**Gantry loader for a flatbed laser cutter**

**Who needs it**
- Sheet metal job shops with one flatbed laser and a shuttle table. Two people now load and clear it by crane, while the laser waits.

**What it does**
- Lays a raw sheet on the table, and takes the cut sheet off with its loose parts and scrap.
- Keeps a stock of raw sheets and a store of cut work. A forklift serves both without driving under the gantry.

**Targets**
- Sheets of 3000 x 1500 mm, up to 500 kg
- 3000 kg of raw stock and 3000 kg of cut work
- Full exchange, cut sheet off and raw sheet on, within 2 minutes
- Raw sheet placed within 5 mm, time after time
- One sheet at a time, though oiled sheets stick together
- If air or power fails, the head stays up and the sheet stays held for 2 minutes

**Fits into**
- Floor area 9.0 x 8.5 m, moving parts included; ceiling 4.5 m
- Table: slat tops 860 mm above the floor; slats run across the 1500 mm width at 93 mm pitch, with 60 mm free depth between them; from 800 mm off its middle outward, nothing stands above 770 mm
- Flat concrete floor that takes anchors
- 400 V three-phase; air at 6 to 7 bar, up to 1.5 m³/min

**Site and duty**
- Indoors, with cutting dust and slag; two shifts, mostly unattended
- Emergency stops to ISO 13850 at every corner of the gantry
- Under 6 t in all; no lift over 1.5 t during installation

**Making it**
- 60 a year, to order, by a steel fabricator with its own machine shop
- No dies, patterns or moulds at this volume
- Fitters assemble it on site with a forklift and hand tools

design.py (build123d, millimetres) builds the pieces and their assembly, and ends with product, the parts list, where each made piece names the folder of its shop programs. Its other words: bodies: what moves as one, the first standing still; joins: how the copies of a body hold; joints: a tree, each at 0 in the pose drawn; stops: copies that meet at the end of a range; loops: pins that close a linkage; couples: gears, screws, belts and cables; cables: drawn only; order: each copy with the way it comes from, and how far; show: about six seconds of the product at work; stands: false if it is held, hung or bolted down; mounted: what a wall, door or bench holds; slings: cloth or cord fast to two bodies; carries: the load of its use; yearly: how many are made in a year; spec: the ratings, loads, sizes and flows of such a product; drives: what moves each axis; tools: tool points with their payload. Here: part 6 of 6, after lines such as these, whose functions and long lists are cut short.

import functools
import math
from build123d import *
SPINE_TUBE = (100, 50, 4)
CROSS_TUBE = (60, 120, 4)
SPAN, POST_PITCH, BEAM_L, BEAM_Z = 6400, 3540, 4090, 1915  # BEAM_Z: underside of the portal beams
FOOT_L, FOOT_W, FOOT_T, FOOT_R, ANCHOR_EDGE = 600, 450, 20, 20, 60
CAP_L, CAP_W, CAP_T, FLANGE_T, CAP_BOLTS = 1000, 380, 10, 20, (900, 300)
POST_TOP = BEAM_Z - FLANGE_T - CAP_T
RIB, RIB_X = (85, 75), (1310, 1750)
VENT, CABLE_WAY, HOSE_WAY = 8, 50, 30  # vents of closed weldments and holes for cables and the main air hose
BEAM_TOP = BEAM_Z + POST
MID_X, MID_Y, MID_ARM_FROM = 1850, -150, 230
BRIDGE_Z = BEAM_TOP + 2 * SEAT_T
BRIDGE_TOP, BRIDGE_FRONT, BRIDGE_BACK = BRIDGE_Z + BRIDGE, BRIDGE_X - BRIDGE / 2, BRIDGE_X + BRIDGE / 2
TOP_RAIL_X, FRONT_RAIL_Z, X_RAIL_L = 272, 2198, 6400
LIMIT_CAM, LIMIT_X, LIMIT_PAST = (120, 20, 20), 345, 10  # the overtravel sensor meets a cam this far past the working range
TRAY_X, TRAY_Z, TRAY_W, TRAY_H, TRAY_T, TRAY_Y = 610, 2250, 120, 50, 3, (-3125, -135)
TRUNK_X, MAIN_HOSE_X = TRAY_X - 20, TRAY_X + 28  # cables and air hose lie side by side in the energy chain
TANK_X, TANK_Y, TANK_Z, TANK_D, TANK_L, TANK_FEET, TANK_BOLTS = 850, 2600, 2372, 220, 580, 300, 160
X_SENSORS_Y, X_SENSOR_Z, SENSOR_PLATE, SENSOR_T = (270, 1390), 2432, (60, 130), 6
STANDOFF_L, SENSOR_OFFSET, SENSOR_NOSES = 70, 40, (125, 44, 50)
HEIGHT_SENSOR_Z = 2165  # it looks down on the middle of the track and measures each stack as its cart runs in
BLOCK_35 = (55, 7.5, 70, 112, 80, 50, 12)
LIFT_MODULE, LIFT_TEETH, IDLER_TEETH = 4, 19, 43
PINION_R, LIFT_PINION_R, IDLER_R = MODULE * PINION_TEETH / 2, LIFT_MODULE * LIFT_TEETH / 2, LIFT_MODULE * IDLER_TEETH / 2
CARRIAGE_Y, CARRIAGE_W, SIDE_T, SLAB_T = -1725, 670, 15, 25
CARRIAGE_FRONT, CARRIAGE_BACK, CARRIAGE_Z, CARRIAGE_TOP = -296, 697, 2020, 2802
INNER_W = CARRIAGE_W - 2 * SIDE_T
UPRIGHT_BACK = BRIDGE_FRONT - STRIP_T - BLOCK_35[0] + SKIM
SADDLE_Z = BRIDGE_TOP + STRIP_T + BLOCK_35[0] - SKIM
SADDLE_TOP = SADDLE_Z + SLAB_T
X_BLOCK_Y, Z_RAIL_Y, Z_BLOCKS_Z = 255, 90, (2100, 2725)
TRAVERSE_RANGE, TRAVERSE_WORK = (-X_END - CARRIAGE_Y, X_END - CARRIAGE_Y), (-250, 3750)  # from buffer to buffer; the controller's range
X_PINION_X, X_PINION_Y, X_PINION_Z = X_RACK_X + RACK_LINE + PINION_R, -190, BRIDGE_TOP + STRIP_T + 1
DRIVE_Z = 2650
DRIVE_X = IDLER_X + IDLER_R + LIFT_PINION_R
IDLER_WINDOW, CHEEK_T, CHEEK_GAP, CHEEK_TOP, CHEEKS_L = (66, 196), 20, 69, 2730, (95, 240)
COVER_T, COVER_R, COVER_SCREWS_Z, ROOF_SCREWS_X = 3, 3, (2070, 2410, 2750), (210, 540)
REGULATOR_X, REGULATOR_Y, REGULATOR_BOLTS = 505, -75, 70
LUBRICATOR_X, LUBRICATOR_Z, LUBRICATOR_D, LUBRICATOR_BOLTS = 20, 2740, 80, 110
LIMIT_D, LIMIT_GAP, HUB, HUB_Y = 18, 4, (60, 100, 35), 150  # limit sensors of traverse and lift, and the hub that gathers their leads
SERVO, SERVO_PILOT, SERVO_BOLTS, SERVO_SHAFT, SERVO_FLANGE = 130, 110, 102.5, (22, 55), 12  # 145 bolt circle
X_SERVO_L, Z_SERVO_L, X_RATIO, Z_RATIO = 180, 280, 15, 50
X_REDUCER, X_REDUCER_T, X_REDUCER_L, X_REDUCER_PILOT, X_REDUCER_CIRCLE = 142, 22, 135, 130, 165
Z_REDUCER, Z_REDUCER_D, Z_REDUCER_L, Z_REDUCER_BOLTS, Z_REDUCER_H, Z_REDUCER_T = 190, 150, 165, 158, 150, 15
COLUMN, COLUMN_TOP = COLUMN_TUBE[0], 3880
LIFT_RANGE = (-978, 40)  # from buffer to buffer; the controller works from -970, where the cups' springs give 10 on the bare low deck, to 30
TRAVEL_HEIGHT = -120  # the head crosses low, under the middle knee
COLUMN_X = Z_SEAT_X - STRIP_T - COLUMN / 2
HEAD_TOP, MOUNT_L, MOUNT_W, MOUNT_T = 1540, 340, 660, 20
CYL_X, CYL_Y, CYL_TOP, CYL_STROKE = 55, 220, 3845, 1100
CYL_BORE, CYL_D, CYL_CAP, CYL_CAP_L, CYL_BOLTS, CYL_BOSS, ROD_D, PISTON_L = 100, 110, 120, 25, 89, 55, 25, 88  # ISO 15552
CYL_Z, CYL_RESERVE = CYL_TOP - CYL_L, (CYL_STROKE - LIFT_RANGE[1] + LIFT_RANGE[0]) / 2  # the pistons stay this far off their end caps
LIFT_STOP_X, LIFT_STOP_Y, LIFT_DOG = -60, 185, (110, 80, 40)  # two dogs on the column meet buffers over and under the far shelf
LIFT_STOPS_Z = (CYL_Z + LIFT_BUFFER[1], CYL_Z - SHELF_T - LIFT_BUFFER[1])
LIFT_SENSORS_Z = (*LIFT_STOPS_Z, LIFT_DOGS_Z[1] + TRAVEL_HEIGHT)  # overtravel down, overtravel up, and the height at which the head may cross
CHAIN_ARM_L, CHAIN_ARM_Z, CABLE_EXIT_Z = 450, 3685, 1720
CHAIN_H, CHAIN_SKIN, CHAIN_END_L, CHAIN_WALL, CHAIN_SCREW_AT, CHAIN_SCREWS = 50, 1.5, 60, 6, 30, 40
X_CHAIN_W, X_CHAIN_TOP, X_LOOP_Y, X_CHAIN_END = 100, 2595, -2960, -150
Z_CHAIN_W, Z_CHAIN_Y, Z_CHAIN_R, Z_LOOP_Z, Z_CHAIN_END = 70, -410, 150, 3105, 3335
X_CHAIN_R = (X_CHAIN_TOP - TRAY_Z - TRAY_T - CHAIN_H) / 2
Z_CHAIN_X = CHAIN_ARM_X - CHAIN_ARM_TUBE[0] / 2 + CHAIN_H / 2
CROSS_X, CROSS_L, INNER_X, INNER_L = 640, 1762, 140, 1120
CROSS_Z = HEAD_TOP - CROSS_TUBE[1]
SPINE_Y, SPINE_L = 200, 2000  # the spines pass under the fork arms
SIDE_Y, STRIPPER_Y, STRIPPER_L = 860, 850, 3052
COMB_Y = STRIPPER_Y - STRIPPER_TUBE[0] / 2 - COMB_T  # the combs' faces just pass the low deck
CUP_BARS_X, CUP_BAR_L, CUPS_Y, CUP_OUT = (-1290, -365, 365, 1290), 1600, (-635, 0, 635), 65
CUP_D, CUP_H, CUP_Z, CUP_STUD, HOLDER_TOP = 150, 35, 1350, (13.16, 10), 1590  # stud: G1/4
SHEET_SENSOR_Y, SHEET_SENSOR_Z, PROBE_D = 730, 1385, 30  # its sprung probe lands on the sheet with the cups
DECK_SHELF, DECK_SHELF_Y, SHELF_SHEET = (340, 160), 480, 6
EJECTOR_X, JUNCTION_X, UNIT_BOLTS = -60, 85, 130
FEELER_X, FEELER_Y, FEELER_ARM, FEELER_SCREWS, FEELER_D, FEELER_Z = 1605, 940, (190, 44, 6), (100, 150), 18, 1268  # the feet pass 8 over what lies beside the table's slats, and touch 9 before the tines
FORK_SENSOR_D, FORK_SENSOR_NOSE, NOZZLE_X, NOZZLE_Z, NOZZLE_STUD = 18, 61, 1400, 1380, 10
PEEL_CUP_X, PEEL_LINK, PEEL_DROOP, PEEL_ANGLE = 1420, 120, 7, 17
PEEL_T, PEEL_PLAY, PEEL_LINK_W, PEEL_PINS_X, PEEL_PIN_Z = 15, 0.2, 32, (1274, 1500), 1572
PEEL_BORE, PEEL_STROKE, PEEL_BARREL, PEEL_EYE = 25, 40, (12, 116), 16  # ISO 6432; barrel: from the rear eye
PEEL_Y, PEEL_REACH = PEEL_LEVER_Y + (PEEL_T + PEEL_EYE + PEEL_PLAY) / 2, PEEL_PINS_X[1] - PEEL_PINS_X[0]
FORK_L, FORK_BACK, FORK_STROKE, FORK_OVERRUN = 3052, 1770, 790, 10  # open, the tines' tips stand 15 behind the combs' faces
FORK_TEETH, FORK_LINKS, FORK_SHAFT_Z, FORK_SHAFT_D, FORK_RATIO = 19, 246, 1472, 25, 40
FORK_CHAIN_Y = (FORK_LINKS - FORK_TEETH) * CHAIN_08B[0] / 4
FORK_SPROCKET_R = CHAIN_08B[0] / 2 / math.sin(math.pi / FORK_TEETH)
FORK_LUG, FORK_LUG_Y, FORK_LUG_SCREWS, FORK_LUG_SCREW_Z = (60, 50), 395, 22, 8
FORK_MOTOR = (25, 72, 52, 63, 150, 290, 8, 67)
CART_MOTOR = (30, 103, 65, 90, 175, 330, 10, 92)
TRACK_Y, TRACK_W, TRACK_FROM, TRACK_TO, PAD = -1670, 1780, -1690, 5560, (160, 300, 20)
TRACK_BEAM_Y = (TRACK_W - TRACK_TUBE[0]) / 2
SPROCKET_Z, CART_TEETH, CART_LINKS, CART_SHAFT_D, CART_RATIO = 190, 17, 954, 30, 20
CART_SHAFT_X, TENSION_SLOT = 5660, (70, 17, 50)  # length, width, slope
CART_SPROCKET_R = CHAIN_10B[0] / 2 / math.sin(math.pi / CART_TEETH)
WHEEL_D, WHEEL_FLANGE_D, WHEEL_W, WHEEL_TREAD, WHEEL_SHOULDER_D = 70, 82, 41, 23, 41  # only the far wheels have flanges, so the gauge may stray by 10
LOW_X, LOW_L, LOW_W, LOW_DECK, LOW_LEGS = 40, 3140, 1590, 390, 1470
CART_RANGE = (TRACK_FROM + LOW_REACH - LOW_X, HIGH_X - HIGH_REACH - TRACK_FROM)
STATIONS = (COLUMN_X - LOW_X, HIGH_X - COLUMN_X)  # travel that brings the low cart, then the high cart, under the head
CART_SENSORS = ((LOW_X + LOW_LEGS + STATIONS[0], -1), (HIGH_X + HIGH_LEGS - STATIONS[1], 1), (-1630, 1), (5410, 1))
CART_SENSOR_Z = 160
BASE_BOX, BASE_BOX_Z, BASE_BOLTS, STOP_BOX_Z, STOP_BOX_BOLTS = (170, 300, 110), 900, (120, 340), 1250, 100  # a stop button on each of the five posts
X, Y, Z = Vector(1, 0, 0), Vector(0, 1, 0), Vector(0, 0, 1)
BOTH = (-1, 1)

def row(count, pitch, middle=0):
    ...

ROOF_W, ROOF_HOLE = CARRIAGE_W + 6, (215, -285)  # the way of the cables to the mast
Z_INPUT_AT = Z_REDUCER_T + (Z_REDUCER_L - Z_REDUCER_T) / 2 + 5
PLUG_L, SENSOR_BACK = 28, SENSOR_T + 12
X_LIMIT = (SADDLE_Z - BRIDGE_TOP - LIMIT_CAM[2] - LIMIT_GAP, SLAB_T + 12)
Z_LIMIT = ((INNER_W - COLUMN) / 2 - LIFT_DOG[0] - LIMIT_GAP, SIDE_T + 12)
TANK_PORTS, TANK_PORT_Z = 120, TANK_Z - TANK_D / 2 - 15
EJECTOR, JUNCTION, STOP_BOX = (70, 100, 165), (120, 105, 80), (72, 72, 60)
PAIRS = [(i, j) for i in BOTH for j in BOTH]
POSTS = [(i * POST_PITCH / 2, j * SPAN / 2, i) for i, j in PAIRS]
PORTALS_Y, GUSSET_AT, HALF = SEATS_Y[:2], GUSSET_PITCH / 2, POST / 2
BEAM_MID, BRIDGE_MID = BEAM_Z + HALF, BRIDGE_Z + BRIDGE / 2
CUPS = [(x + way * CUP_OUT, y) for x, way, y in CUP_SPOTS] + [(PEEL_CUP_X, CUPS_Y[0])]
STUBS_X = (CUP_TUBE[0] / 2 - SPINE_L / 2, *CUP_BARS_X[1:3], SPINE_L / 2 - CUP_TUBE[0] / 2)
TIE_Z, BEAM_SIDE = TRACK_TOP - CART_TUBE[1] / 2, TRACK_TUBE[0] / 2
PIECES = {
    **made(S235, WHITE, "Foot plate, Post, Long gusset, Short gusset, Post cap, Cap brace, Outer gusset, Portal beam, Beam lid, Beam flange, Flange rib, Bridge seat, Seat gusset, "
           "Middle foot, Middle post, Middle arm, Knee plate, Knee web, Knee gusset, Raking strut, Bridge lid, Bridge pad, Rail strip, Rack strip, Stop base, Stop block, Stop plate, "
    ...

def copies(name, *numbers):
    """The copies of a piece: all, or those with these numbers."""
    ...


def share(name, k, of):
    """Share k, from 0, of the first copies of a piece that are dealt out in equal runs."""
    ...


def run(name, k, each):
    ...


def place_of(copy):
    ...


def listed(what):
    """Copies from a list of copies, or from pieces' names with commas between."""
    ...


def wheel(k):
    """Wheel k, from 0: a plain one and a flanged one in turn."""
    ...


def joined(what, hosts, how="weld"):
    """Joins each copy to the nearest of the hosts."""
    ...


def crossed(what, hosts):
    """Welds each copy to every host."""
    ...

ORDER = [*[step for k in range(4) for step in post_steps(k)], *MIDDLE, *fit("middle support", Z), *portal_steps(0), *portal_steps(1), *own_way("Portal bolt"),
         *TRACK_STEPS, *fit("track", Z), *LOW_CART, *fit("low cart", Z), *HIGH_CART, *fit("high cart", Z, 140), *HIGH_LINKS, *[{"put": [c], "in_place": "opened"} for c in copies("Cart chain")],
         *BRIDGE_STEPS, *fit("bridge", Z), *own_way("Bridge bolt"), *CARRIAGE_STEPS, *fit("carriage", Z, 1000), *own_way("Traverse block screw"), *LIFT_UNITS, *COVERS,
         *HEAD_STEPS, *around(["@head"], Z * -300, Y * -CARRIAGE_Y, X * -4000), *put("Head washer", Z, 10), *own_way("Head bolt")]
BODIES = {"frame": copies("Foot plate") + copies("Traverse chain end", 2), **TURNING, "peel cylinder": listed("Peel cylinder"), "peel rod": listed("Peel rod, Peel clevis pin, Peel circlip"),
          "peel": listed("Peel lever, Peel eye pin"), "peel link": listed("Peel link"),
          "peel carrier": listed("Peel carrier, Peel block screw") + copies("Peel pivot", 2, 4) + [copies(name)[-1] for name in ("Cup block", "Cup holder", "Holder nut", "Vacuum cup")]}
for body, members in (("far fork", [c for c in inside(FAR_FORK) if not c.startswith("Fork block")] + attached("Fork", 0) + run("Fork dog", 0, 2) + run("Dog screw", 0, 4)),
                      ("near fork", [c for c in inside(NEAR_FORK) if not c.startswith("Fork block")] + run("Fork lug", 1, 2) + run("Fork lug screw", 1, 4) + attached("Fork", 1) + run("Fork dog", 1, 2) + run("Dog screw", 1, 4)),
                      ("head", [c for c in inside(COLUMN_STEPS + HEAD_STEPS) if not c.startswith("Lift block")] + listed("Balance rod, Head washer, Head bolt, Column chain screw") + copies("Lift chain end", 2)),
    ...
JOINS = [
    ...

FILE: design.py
    *crossed("Column lid, Column flange, Column gusset, Column strip, Rack seat, Lift dog, Balance lug, Chain arm", "Column tube"), *joined("Rack dowel", "Rack seat", "press"), *crossed("Column gusset", "Column flange"), *crossed("Chain arm lid, Chain tab", "Chain arm"),
    *crossed("Cross beam, Inner beam", "Spine"), *joined("Cup bar stub", "Spine"), *joined("Cup bar stub", copies("Cup bar", 2, 3))[2:6], *joined("Outrigger", "Cup bar stub"), *joined("Outrigger", "Cup bar"), *joined("Peel bracket, Peel anchor", copies("Cup bar", 4)),
    *crossed("Head plate, Valve shelf", "Inner beam"), *joined("Cross beam lid, Bearing pad", "Cross beam"),
    *crossed("Stripper bar, Side beam", "Cross beam"), *joined("Stripper lid, Stripper comb, Side stub", "Stripper bar"), *joined("Side stub, Fork motor plate", "Side beam"),
    *[[plate, beam, "weld"] for name in ("Far guide plate", "Near guide plate") for plate, beam in zip(copies(name), copies("Cross beam"))], *joined("Head dowel", "Head plate", "press"),
    *[[pad, plate, "weld"] for pad, plate in zip(copies("Block pad"), listed("Far guide plate, Near guide plate"))],
    *joined("Fork bar lid, Tine, Arm riser", "Fork bar"), *joined("Far fork arm, Near fork arm, Arm gusset", "Arm riser"), *joined("Arm gusset", "Far fork arm, Near fork arm"),
    *[[c, arm, "weld"] for k, arm in enumerate(listed("Far fork arm, Near fork arm")) for c in run("Arm lid", k, 2)],
    *[[a, b, "weld"] for name in ("Track beam", "Runner") for a, b in zip(share(name, 0, 2), share(name, 1, 2))], *joined("Tie flange", "Track tie"), *joined("Jack lug", "Idler housing cheek"),
    *joined("Track pad, Tie pad, Runner, Guide post, Cart stop", "Track beam"), *joined(copies("Sensor standoff")[3:], "Track beam"), *[[end, beam, "weld"] for end, beam in zip(copies("Track end plate"), copies("Track beam"))],
    *[[c, cheek, "weld"] for k in range(4) for cheek in listed("Idler housing cheek, Drive housing cheek")[2 * k:2 * k + 2] for name in ("Track end plate", "Housing apron", "Housing tie") for c in run(name, k, 1)],
    *crossed("Cart motor plate", copies("Track tie", 4)),
    *[join for kind in ("Low", "High") for join in crossed(f"{kind} end, {kind} joist, {kind} deck", f"{kind} side") + crossed(f"{kind} deck", f"{kind} end, {kind} joist")],
    *joined(run("Leg cap", 0, 4), "Low side"), *joined(run("Leg cap", 1, 4), "High side"), *[[leg, cap, "weld"] for leg, cap in zip(listed("Low leg, High leg"), copies("Leg cap"))],
    *joined(run("Cart lug", 0, 2), "Low leg"), *joined(run("Cart lug", 1, 2), "High leg"), *joined("High leg", "Stretcher"), *crossed("Deck rib", "High deck"),
    *joined(run("Wheel keeper", 0, 4), "Low leg"), *joined(run("Wheel keeper", 1, 4), "High leg"), *joined("Idler keeper", "Idler cheek"),
    *joined("Wheel bearing outer ring", "Wheel, Plain wheel", "press"), *joined("Idler bearing outer ring", "Lift idler", "press"),
    *joined("Wheel circlip, Clevis circlip, Idler circlip, Peel circlip", "Wheel axle, Clevis pin, Idler axle, Peel clevis pin", "snap"),
    *joined("Arm grommet", "Middle arm", "snap"), *joined("Side grommet, Hose grommet", "Near side plate, Far side plate", "snap"), *joined("Roof grommet", "Carriage roof", "snap"), *joined("Column grommet", "Column tube", "snap"),
    *joined("Traverse chain end", "Traverse energy chain", "snap"), *joined("Lift chain end", "Lift energy chain", "snap"),
]


def slide(name, base, body, copy, axis, ends, **more):
    return {"name": name, "type": "slide", "on": base, "moves": body, "at": list(place_of(copy).position), "axis": list(axis), "range": list(ends), **more}


def hinge(name, base, copy, axis):
    return {"name": name, "type": "hinge", "on": base, "moves": name, "at": list(place_of(copy).position), "axis": list(axis)}


def couple(follows, drive, ratio, follower, driver, **more):
    return {"follows": follows, "drive": drive, "ratio": ratio, "between": [follower, driver], **more}


def carts_at(x):
    """The carts this far on."""
    return {"low cart": x, **{f"wheel {k}": round(math.degrees(2 * x / WHEEL_D)) for k in range(1, 9)}}


FORK_RANGE = (-FORK_OVERRUN, FORK_STROKE)
OVER_CARTS, OVER_TABLE = TRACK_Y - CARRIAGE_Y, X_SENSORS_Y[1] - CARRIAGE_Y
# Each slide's range runs from buffer to buffer; the controller works inside it, and a sensor between the two stops traverse, lift and carts.
# The safety controller lets the carriage leave the carts only while the third lift sensor shows the head at its crossing height, under the middle knee.
# The controller lowers the head over a cart only at its station, and moves the carts only with the head up.
# It closes the forks under each raw sheet before the carriage travels, and opens them over the table.
JOINTS = [
    slide("traverse", "frame", "carriage", "Traverse block-1", Y, TRAVERSE_RANGE, after={"lift": TRAVEL_HEIGHT}),
    slide("lift", "carriage", "head", "Lift block-1", Z, LIFT_RANGE, after={"traverse": OVER_CARTS, "low cart": STATIONS[0]}),
    slide("far fork", "head", "far fork", "Fork block-1", -Y, FORK_RANGE),
    slide("near fork", "head", "near fork", "Fork block-5", Y, FORK_RANGE),
    slide("low cart", "frame", "low cart", "Plain wheel-1", X, CART_RANGE, lifts_off=True),
    slide("high cart", "frame", "high cart", "Plain wheel-3", -X, CART_RANGE, lifts_off=True),
    {**hinge("peel", "head", "Peel pivot-1", -Y), "range": [0, PEEL_ANGLE]}, {**hinge("peel cylinder", "peel", "Peel eye pin-1", Y), "range": [-5, 5]},
    {**hinge("peel carrier", "peel", "Peel pivot-2", Y), "range": [-1, PEEL_ANGLE + 1]}, {**hinge("peel link", "head", "Peel pivot-3", -Y), "range": [-1, PEEL_ANGLE + 1]},
    slide("peel rod", "peel cylinder", "peel rod", "Peel rod-1", X, (0, PEEL_STROKE)),
    hinge("traverse pinion", "carriage", "Pinion-1", Z), hinge("traverse rotor", "carriage", "Traverse servo-1", Z),
    hinge("lift idler", "carriage", "Lift idler-1", Y), hinge("lift shaft", "carriage", "Lift shaft-1", Y), hinge("lift rotor", "carriage", "Lift servo-1", Z),
    hinge("fork shaft", "head", "Fork shaft-1", X), hinge("cart shaft", "frame", "Cart shaft-1", Y),
    *[hinge(f"fork idler {k}", "head", f"Fork idler sprocket-{k}", X) for k in (1, 2)], *[hinge(f"cart idler {k}", "frame", f"Cart idler sprocket-{k}", Y) for k in (1, 2)],
    *[hinge(f"wheel {k}", "low cart" if k < 5 else "high cart", wheel(k - 1)[0], Y if k < 5 else -Y) for k in range(1, 9)],
]
COUPLES = [
    couple("traverse pinion", "traverse", math.degrees(1 / PINION_R), "Pinion-1", "Traverse rack-1"),
    couple("traverse rotor", "traverse pinion", X_RATIO, "Traverse reducer input-1", "Traverse reducer output-1", unit=True),
    couple("lift idler", "lift", math.degrees(1 / IDLER_R), "Lift idler-1", "Lift rack-1"),
    couple("lift shaft", "lift idler", -IDLER_TEETH / LIFT_TEETH, "Lift pinion-1", "Lift idler-1"),
    couple("lift rotor", "lift shaft", Z_RATIO, "Lift reducer input-1", "Lift reducer output-1", unit=True),
    couple("fork shaft", "far fork", math.degrees(1 / FORK_SPROCKET_R), "Fork sprocket-1", "Fork lug-1", belt="Fork chain-1"),
    couple("near fork", "fork shaft", math.radians(FORK_SPROCKET_R), "Fork lug-3", "Fork sprocket-1", belt="Fork chain-1"),
    couple("cart shaft", "low cart", math.degrees(1 / CART_SPROCKET_R), "Cart sprocket-1", "Cart lug-1", belt="Cart chain-1"),
    couple("high cart", "cart shaft", math.radians(CART_SPROCKET_R), "Cart lug-3", "Cart sprocket-1", belt="Cart chain-1"),
    *[couple(f"{name.lower()} idler {k}", f"{name.lower()} shaft", 1, f"{name} idler sprocket-{k}", f"{name} sprocket-{k}", belt=f"{name} chain-{k}") for name in ("Fork", "Cart") for k in (1, 2)],
]


# ======== Cables and hoses
# Runs along a tube are tied to it; the ties are left out
# The cabinet (left out) holds the PLC, the drives with their braking resistors and the safety controller; its cables plug into the connector box.
# Supply rails: 400 V three-phase, 25 A, from the mains switch, with a breaker ahead of each drive; 24 V, 10 A, from the cabinet's supply; air, 6 to 7 bar, 1.5 m3/min.
#   traverse servo      servo drive 1, 5.4 A rated, 16 A peak       4 x 1.5 mm2, screened; encoder 4 x 2 x 0.25 to the same drive
#   traverse brake      24 V, 0.8 A, from drive 1's brake output    2 x 1 mm2 in the traverse's power cable
#   lift servo          servo drive 2, 11 A rated, 28 A peak        4 x 2.5 mm2, screened; encoder 4 x 2 x 0.25 to the same drive
#   lift brake          24 V, 1 A, from drive 2's brake output      2 x 1 mm2 in the lift's power cable
#   fork motor, brake   inverter 1, 2 A; brake relay                4 x 1.5 + 2 x 0.75 mm2 and a screened pair for its encoder, by way of the junction box
#   cart motor, brake   inverter 2, 3.6 A; brake relay              4 x 1.5 + 2 x 0.75 mm2 and a screened pair for its encoder, along the track
#   head inputs         fieldbus node in the junction box, 24 V     hybrid cable 2 x 1.5 mm2 and a pair; from the node 3 x 0.34 to each
#                       feeler, fork sensor and the double sheet sensor, 12 x 0.34 to the manifold's valves and vacuum switches
#   traverse, station and height sensors: PLC inputs, 24 V          3 x 0.34 mm2 each
#   overtravel and lift sensors: safety controller, 24 V            4 x 0.34 mm2 each to the hub on the saddle, 12 x 0.34 from there
#   five stop buttons   both channels of the safety controller      4 x 0.75 mm2 each. A button or an overtravel sensor makes all four drives brake
#                       (stop category 1: the traverse stands within 50); after 0.3 s the brakes drop and the torque is off. The ejectors stay on.
#                       In a power cut the spring brakes alone stop the traverse within 100.
#   earth               the connector box's stud earths the frame; the fourth core of each motor cable earths its motor and the body under it
#   guarding            the cell's light curtain, which belongs to the site, is on the safety controller too
#   air                 hose of 16 bore to the receiver and on to the branch block; from there 9 bore to each balance cylinder, and to the manifold: ejectors, peel cylinder, nozzle
LEAD, HOSE, LANE = "black rubber", "#1d3bb8 plastic", 13
ORIGINS = {"frame": Vector(), "carriage": Vector(0, CARRIAGE_Y, 0), **dict.fromkeys(("head", "peel carrier", "peel cylinder"), Vector(COLUMN_X, CARRIAGE_Y, 0))}


def corners(body, *points, radius=45):
    """Corners of a cable's way, from that body's origin, each with the radius of its bend."""
    return [(body, ORIGINS[body] + Vector(point), radius) for point in points]


def beside(way, shift):
    """The way of one cable of a bundle: shift is its place in the bundle on the first run."""
    runs, out = [(b[1] - a[1]).normalized() for a, b in zip(way, way[1:])], []
    for (body, point, radius), before, after in zip(way, runs[:1] + runs, runs + runs[-1:]):
        mitred = shift - before * (shift.dot(before + after) / before.dot(before + after))
        out.append((body, point + mitred, radius))
        shift = mitred - after * mitred.dot(after)
    return out


def cable(d, finish, way):
    """A cable along straight runs and round bends."""
    points = [point for _, point, _ in way]
    runs = [(b - a).normalized() for a, b in zip(points, points[1:])]
    room = [(b - a).length * (0.98 if k in (0, len(runs) - 1) else 0.49) for k, (a, b) in enumerate(zip(points, points[1:]))]
    through = [(way[0][0], points[0], runs[0])]
    for k, (body, point, radius) in enumerate(way[1:-1]):
        lead = min(radius, room[k], room[k + 1])
        through += [(body, point - runs[k] * lead, runs[k]), (body, point + runs[k + 1] * lead, runs[k + 1])]
    through.append((way[-1][0], points[-1], runs[-1]))
    return {"d": d, "finish": finish, "through": [[body, [round(v, 1) for v in point], [round(v, 3) for v in run]] for body, point, run in through]}


def lane(angle, distance=LANE):
    return Vector(distance, 0, 0).rotate(Axis.Y, angle)


def onward(way, *points, radius=45):
    """Carries a way on from its last run; None keeps a coordinate, so that each run is square to the one before."""
    body, last, _ = way[-1]
    for point in points:
        last = Vector(*(old if new is None else new + zero for old, new, zero in zip(last, point, ORIGINS[body])))
        way = way + [(body, last, radius)]
    return way


def through_chain(x):
    """Up to the tray, and through the traverse's energy chain into the carriage."""
    return (corners("frame", (x, RISER_Y, LOWER_RUN), radius=70) + corners("frame", (x, TURN_Y, LOWER_RUN), (x, TURN_Y, UPPER_RUN), radius=2 * X_CHAIN_R)
            + corners("carriage", (x, ROOF_HOLE[1], UPPER_RUN), radius=30))


_ = None
LOWER_RUN, UPPER_RUN, TURN_Y, RISER_Y = TRAY_Z + TRAY_T + CHAIN_H / 2, X_CHAIN_TOP - CHAIN_H / 2, X_LOOP_Y - X_CHAIN_R, 70
UP_THE_POST = corners("frame", (MID_X, MID_Y + HALF, BASE_BOX_Z), (MID_X, MID_Y, BASE_BOX_Z), (MID_X, MID_Y, BEAM_MID), (TRUNK_X, MID_Y, BEAM_MID), (TRUNK_X, RISER_Y, BEAM_MID), radius=60)
TRUNK = UP_THE_POST + through_chain(TRUNK_X)
MAST_TOP, FIXED_LEG_X, Z_TURN = Z_CHAIN_END + 75, Z_CHAIN_X + 2 * Z_CHAIN_R, Z_LOOP_Z - Z_CHAIN_R
TO_THE_HEAD = (corners("carriage", (ROOF_HOLE[0] + 70, ROOF_HOLE[1], UPPER_RUN), (*ROOF_HOLE, UPPER_RUN), (*ROOF_HOLE, MAST_TOP), (FIXED_LEG_X, Z_CHAIN_Y, MAST_TOP), radius=60)
               + corners("carriage", (FIXED_LEG_X, Z_CHAIN_Y, Z_TURN), (Z_CHAIN_X, Z_CHAIN_Y, Z_TURN), radius=2 * Z_CHAIN_R)
               + corners("head", (Z_CHAIN_X - COLUMN_X, Z_CHAIN_Y, CHAIN_ARM_Z), (Z_CHAIN_X - COLUMN_X, -CABLE_WAY, CHAIN_ARM_Z), radius=36)
               + corners("head", (0, -CABLE_WAY, CHAIN_ARM_Z), (0, -CABLE_WAY, CABLE_EXIT_Z), (0, COLUMN, CABLE_EXIT_Z)))
HEAD_LANES = [Vector(0, 7, 0).rotate(Axis.X, 120 * k) for k in range(3)]
SHELF_TOP, REGULATOR_FOOT = HEAD_TOP + SHELF_SHEET, CARRIAGE_TOP + COVER_T
X_PLUGS = [(X_PINION_X + SERVO / 2 + 26, X_PINION_Y, SADDLE_TOP + X_REDUCER_L + X_SERVO_L - z) for z in (90, 50)]
Z_PLUGS = [(DRIVE_X + SERVO / 2 + 26, CARRIAGE_W / 2 + Z_INPUT_AT, DRIVE_Z + Z_REDUCER_H + Z_SERVO_L - z) for z in (90, 50)]
JUNCTION_SIDE, MANIFOLD_PORTS = JUNCTION_X + JUNCTION[0] / 2, [(EJECTOR_X - EJECTOR[0] / 2 - 16, DECK_SHELF_Y, SHELF_TOP + z) for z in row(4, 34, 95)]
HOSE_Z, BAR_HOSE_Z, TEE_Z, BRIDGE_HOSE_Z = CROSS_Z - 15, HEAD_TOP + 5, HOLDER_TOP - 14, BRIDGE_Z


def to_servo(d, shift, plug):
    return cable(d, LEAD, onward(beside(TRUNK, shift)[:-1] + [("carriage", beside(TRUNK, shift)[-1][1] + Y * (plug[1] - ROOF_HOLE[1]), 45)], (_, _, plug[2]), plug))


def to_junction(d, k, shift):
    way = beside(TRUNK, shift) + beside(TO_THE_HEAD, HEAD_LANES[k])
    return cable(d, LEAD, onward(way, (JUNCTION_X - 25 + 50 * k, DECK_SHELF_Y - 20, _), (_, _, SHELF_TOP + JUNCTION[2])))


def from_regulator(i, j, *points):
    return onward(corners("carriage", (REGULATOR_X + 11 * i, REGULATOR_Y + 11 * j, REGULATOR_FOOT)), *points)


def to_cup_bar(k, port, place):
    """From the manifold along a spine to the top of cup bar k; place counts the hoses that lie side by side."""
    x, side = STUBS_X[k], math.copysign(1, STUBS_X[k])
    way = onward(corners("head", port), (-INNER_X - 60 - 10 * place, _, _), (_, _, HOSE_Z - 5 * (place % 2)), (_, SPINE_Y + SPINE_TUBE[0] / 2 + 6 + 9 * place, _), (x + 55 * side, _, _), radius=30)
    return onward(way, (_, _, BAR_HOSE_Z + 6), radius=30)


def row_hoses(k):
    """The feed to the middle cup of a row, and the hoses on to its outer cups."""
    (far, _y), (middle, _y), (near, _y) = CUPS[3 * k:3 * k + 3]
    feed = to_cup_bar(k, MANIFOLD_PORTS[k], k)
    feed = feed[:-1] + corners("head", (*list(feed[-1][1] - ORIGINS["head"])[:2], TEE_Z + 50), (middle, 0, TEE_Z + 50), (middle, 0, HOLDER_TOP), radius=30)
    links = [corners("head", (middle, j * 7, TEE_Z), (middle, j * 60, TEE_Z), (CUP_BARS_X[k], j * 160, BAR_HOSE_Z), (CUP_BARS_X[k], j * 400, BAR_HOSE_Z))
             + corners("peel carrier" if x == PEEL_CUP_X else "head", (x, j * 480, TEE_Z + 40), (x, j * CUPS_Y[2], TEE_Z + 40), (x, j * CUPS_Y[2], HOLDER_TOP), radius=24) for j, x in ((1, far), (-1, near))]
    return [cable(8, HOSE, way) for way in (feed, *links)]


def signal(place, *points):
    """A sensor's lead: from the points given to the junction box's side."""
    way = onward(corners("head", points[0], radius=20), *points[1:], (INNER_X + 45 + 7 * place, _, _), radius=20)
    return cable(5, LEAD, onward(way, (_, _, CROSS_Z + 15), (_, DECK_SHELF_Y - 42 + 12 * place, _), (_, _, SHELF_TOP + 20), (JUNCTION_SIDE, _, _), radius=20))


def valve_hose(place, body, *points):
    way = to_cup_bar(3, (EJECTOR_X - EJECTOR[0] / 2, DECK_SHELF_Y + 14 * place - 34, SHELF_TOP + 20), place + 4)
    return cable(6, HOSE, way + corners(body, *points, radius=24))


def floor_lead(d, place, *points):
    """From the connector box's underside over the middle foot to the far track beam."""
    way = corners("frame", (MID_X + 30 - 20 * place, MID_Y + HALF + 100 - 8 * place, BASE_BOX_Z - BASE_BOX[1] / 2))
    return cable(d, LEAD, onward(way, (_, _, FOOT_T + 7), (MID_X + 340 - 20 * place, _, _), (_, TRACK_Y + TRACK_W / 2 + 60 - 10 * place, _), *points))


def station_lead(k, x, side):
    plug = TRACK_Y + TRACK_BEAM_Y + side * (BEAM_SIDE + STANDOFF_L + SENSOR_BACK + PLUG_L)
    under = [(_, TRACK_Y + TRACK_W / 2 + 10, 8)] if side < 0 else []
    return floor_lead(5, k + 1, (x - 200, _, _), *under, (_, plug + 50 * side, _), (x, _, CART_SENSOR_Z), (_, plug, _))


def button_lead(k, x, y, i):
    """Up a post and round its cap, along the portal beam, behind the bridge, and down the middle post."""
    way = corners("frame", (x + 20 * i, y + HALF + 8, STOP_BOX_Z + STOP_BOX[1] / 2))
    return cable(7, LEAD, onward(way, (_, _, POST_TOP - 60), (_, y + CAP_W / 2 + 12, _), (_, _, BEAM_Z + RIB[1] + 13), (_, y + HALF + 6, _), (BRIDGE_BACK + 45 + 4 * i, _, _), (_, _, BRIDGE_Z + 5),
                                 (_, MID_Y - 12 + 8 * k, _), (MID_X - 80 + 8 * k, _, BEAM_TOP + 12), (_, MID_Y + HALF + 16, _), (_, _, BASE_BOX_Z + BASE_BOX[1] / 2), radius=25))


def lift_lead(k, z):
    """From a lift sensor under the reducer, and through the far side plate to the hub."""
    way = corners("carriage", (LIFT_STOP_X, INNER_W / 2 + Z_LIMIT[1] + PLUG_L, z))
    return cable(5, LEAD, onward(way, (_, CARRIAGE_W / 2 + 65 + 7 * k, _), (LIFT_STOP_X + 50, _, _), (UPRIGHT_BACK, _, LIFT_STOPS_Z[1]), (DRIVE_X + 130, _, _), (TRUNK_X - 7 + 7 * k, _, UPPER_RUN - 15),
                                 (_, HUB_Y + 30, _), (_, _, HUB_TOP), radius=20))


CART_BOX = (CART_SHAFT_X + CART_MOTOR[1] + 105, TRACK_Y + 42, SPROCKET_Z + CART_MOTOR[3] + CART_MOTOR[4] / 2 + 15)
FORK_BOX = (42, FORK_MOTOR[1] + 105 - FORK_CHAIN_Y, FORK_SHAFT_Z + FORK_MOTOR[3] + FORK_MOTOR[4] / 2 + 15)
FEELER_TOP, HUB_TOP, HEIGHT_PLUG = CROSS_Z + FEELER_ARM[2] + 24, SADDLE_TOP + HUB[2], place_of("Height sensor-1").position + Z * (SENSOR_BACK + PLUG_L)
MAIN_PORT = (REGULATOR_X + 8, REGULATOR_Y - 8, REGULATOR_FOOT)
CABLES = [
    to_servo(12, lane(60), X_PLUGS[0]), to_servo(8, lane(120), X_PLUGS[1]), to_servo(13, Vector(), Z_PLUGS[0]), to_servo(8, lane(0), Z_PLUGS[1]),
    to_junction(10, 0, lane(180)), to_junction(8, 1, lane(240)),
    cable(8, LEAD, onward(beside(TRUNK, lane(300)), (_, HUB_Y - 20, _), (_, _, HUB_TOP), radius=30)),
    cable(5, LEAD, onward(corners("carriage", (LIMIT_X, 0, SADDLE_Z + X_LIMIT[1] + PLUG_L)), (_, _, HUB_TOP + 30), (TRUNK_X - 70, _, _), (_, HUB_Y - 30, _), (_, _, HUB_TOP - 15), (TRUNK_X - HUB[0] / 2, _, _), radius=20)),
    *[lift_lead(k, z) for k, z in enumerate(LIFT_SENSORS_Z)],
    cable(10, LEAD, onward(corners("head", (JUNCTION_SIDE, DECK_SHELF_Y, SHELF_TOP + 60)), (INNER_X + 110, _, _), (_, FORK_BOX[1], FORK_BOX[2]), FORK_BOX)),
    cable(8, LEAD, corners("head", (JUNCTION_X - JUNCTION[0] / 2, DECK_SHELF_Y, SHELF_TOP + 50), (EJECTOR_X + EJECTOR[0] / 2, DECK_SHELF_Y, SHELF_TOP + 50))),
    floor_lead(12, 0, (CART_BOX[0], _, _), (_, CART_BOX[1] + 120, _), (_, _, CART_BOX[2]), CART_BOX),
    *[station_lead(k, *sensor) for k, sensor in enumerate(CART_SENSORS)],
    *[button_lead(k, *post) for k, post in enumerate(POSTS)],
    cable(5, LEAD, onward(beside(UP_THE_POST, lane(270, 20)), (_, _, HEIGHT_SENSOR_Z + 15), (HEIGHT_PLUG.X, TRACK_Y + 70, _), (_, _, HEIGHT_PLUG.Z + 27), (_, TRACK_Y, _), HEIGHT_PLUG, radius=20)),
    cable(7, LEAD, corners("frame", (MID_X, MID_Y + HALF + 30, STOP_BOX_Z - STOP_BOX[1] / 2), (MID_X, MID_Y + HALF + 30, BASE_BOX_Z + BASE_BOX[1] / 2))),
    *[cable(5, LEAD, onward(beside(UP_THE_POST, lane(30 + 120 * k, 20)), (BRIDGE_BACK + 35, y - 60, BRIDGE_HOSE_Z + 25 + 8 * k), (_, _, X_SENSOR_Z), (_, y - 7, _), radius=25)) for k, y in enumerate(X_SENSORS_Y)],
    *[signal(k, (i * FEELER_X, j * FEELER_Y, FEELER_TOP), (_, _, FEELER_TOP + 25), (_, j * (COMB_Y - 7), _), (_, _, CROSS_Z - 22 - 4 * i)) for k, (i, j) in enumerate(PAIRS)],
    *[signal(4 + k, (CROSS_X - CROSS_TUBE[0] / 2 - 2 - PLUG_L, j * FORK_LUG_Y, FORK_SHAFT_Z + FORK_LUG_SCREW_Z), (CROSS_X - 120, _, _), (_, _, CROSS_Z - 25)) for k, j in enumerate(BOTH)],
    signal(6, (CUP_BARS_X[0] - CUP_OUT, SHEET_SENSOR_Y, HEAD_TOP + 35), (_, _, HEAD_TOP + 60), (CUP_BARS_X[0] + 50, _, _), (_, _, CROSS_Z - 8)),
    # air
    cable(22, HOSE, onward(corners("frame", (MID_X + 60, MID_Y + HALF + 30, BASE_BOX_Z + BASE_BOX[1] / 2)), (_, _, BRIDGE_HOSE_Z - 5), (TRUNK_X - 34, _, _),
                           (_, TANK_Y - TANK_PORTS / 2, _), (TANK_X, _, _), (_, _, TANK_PORT_Z), radius=70)),

    cable(22, HOSE, onward(corners("frame", (TANK_X, TANK_Y + TANK_PORTS / 2, TANK_PORT_Z)), (_, _, BRIDGE_HOSE_Z - 35), (MAIN_HOSE_X, _, _), (_, RISER_Y, _), radius=70)
          + onward(through_chain(MAIN_HOSE_X), (_, MAIN_PORT[1], _), (MAIN_PORT[0], _, REGULATOR_FOOT - 65), MAIN_PORT, radius=70)),
    *[cable(12, HOSE, from_regulator(j, 1, (_, _, CHEEK_TOP + 25 - 10 * j), (DRIVE_X + 20, _, _), (_, j * CYL_Y, _), (UPRIGHT_BACK + 60, _, _), (_, _, CYL_Z + CYL_CAP_L / 2), (CYL_X + CYL_CAP / 2, _, _))) for j in BOTH],
    cable(12, HOSE, onward(from_regulator(-1, -1, (_, _, UPPER_RUN - 25), (DRIVE_X + 20, _, _), (_, ROOF_HOLE[1], _)) + beside(TO_THE_HEAD, HEAD_LANES[2]),
                           (EJECTOR_X, DECK_SHELF_Y - 130, SHELF_TOP + 135), (_, DECK_SHELF_Y - EJECTOR[1] / 2, _))),
    *[hose for k in range(4) for hose in row_hoses(k)],
    *[valve_hose(k, "peel cylinder", (PEEL_PINS_X[1] - z, PEEL_Y + 120, PEEL_PIN_Z + 12), (PEEL_PINS_X[1] - z, PEEL_Y + 15, PEEL_PIN_Z)) for k, z in enumerate((PEEL_BARREL[0] + 8, PEEL_BARREL[1] - 8))],
    valve_hose(2, "head", (CUP_BARS_X[-1] - 90, 100 - SIDE_Y, BAR_HOSE_Z), (CUP_BARS_X[-1] - 90, 8 - COMB_Y, CROSS_Z + 35), (NOZZLE_X, 8 - COMB_Y, CROSS_Z + 35), (NOZZLE_X, 8 - COMB_Y, NOZZLE_Z + 9)),
    cable(6, "clear", onward(corners("carriage", (LUBRICATOR_X, CARRIAGE_W / 2 + LUBRICATOR_D / 2, LUBRICATOR_Z - 55)), (_, _, FRONT_RAIL_Z), (UPRIGHT_BACK + 12, _, _), (_, X_BLOCK_Y + BLOCK_35[3] / 2, _), radius=30)),
]

product = {
    "name": "Gantry sheet metal loading system",
    "yearly": 60,
    "pieces": PIECES, "bodies": BODIES, "joins": JOINS, "joints": JOINTS, "couples": COUPLES, "order": ORDER, "cables": CABLES,
    "loops": [{"between": between, "at": list(place_of(pin).position), "axis": list(Y)} for between, pin in ((["peel rod", "head"], "Peel clevis pin-1"), (["peel link", "peel carrier"], "Peel pivot-4"))],
    "stops": [{"joint": "traverse", "at": end, "between": [f"{side} side plate-1", buffer]} for end, side, buffer in zip(TRAVERSE_RANGE, ("Near", "Far"), copies("Traverse buffer"))]
    + [{"joint": "lift", "at": end, "between": [dog, buffer]} for end, dog, buffer in zip(LIFT_RANGE, copies("Lift dog"), copies("Lift buffer"))]
    + [{"joint": "far fork", "at": FORK_STROKE, "between": ["Fork bar-1", "Fork buffer-1"]}, {"joint": "far fork", "at": -FORK_OVERRUN, "between": ["Fork dog-1", "Fork buffer-5"]},
       {"joint": "low cart", "at": CART_RANGE[0], "between": ["Low leg-1", "Cart buffer-1"]}, {"joint": "low cart", "at": CART_RANGE[1], "between": ["High leg-1", "Cart buffer-3"]}],
    "slings": [["Traverse energy chain-1", "frame", "carriage"], ["Lift energy chain-1", "carriage", "head"]],
    "drives": [
        {"joint": "traverse", "by": ["Traverse servo-1", "Traverse servo rotor-1"], "rated": 2800, "peak": 8000, "speed": 500, "brake": True},
        {"joint": "lift", "by": ["Lift servo-1", "Lift servo rotor-1"], "rated": 17000, "peak": 20000, "speed": 150, "brake": True},  # the drive limits its current to this peak
        {"joint": "far fork", "by": ["Fork gearmotor-1", "Fork gearmotor output-1"], "rated": 3800, "peak": 6000, "speed": 140, "brake": True},
        {"joint": "low cart", "by": ["Cart gearmotor-1", "Cart gearmotor output-1"], "rated": 3800, "peak": 6000, "speed": 315, "brake": True},
        {"joint": "peel", "by": ["Peel cylinder-1", "Peel rod-1"], "rated": 32, "peak": 38, "speed": 60},
    ],
    "tools": [{"on": "Head plate-1", "at": [COLUMN_X, CARRIAGE_Y, CUP_Z], "payload_kg": 500}],
    # a stack or sheet of 3000 x 1500, which bears evenly on all that is named
    "carries": [{"on": ["Low deck-1"], "newtons": 30000}, {"on": copies("Deck rib"), "newtons": 30000}, {"on": copies("Cup holder"), "newtons": 5000}, {"on": copies("Tine"), "newtons": 5000}],
    "stands": False, "mounted": listed("Foot plate, Middle foot, Track pad"),  # on resin anchors, which belong to the foundation
    "spec": {"grams": 4800000, "volts": 400},
    "show": [{"move": move, "seconds": seconds} for move, seconds in (
        ({"lift": TRAVEL_HEIGHT}, 0.2), ({"traverse": OVER_TABLE, **carts_at(STATIONS[1])}, 1.2), ({"lift": -457}, 0.3), ({"far fork": FORK_STROKE}, 0.5), ({"lift": TRAVEL_HEIGHT}, 0.3),  # lifts the cut sheet
        ({"traverse": OVER_CARTS}, 1), ({"lift": -417}, 0.3), ({"far fork": 0}, 0.5), ({"lift": TRAVEL_HEIGHT}, 0.3),  # lays it on the high cart
        (carts_at(STATIONS[0]), 1), ({"lift": LOW_DECK + 2 - CUP_Z}, 0.6), ({"lift": LOW_DECK + 30 - CUP_Z}, 0.1), ({"peel": PEEL_ANGLE}, 0.3), ({"lift": TRAVEL_HEIGHT, "peel": 0}, 0.6),  # takes a raw sheet
        ({"far fork": FORK_STROKE}, 0.5), ({"traverse": OVER_TABLE}, 1), ({"far fork": 0}, 0.5),  # carries it over closed forks
        ({"lift": -490}, 0.3), ({"lift": TRAVEL_HEIGHT}, 0.3), ({"traverse": 0, **carts_at(0)}, 1), ({"lift": 0}, 0.2))],  # lays it on the table
}
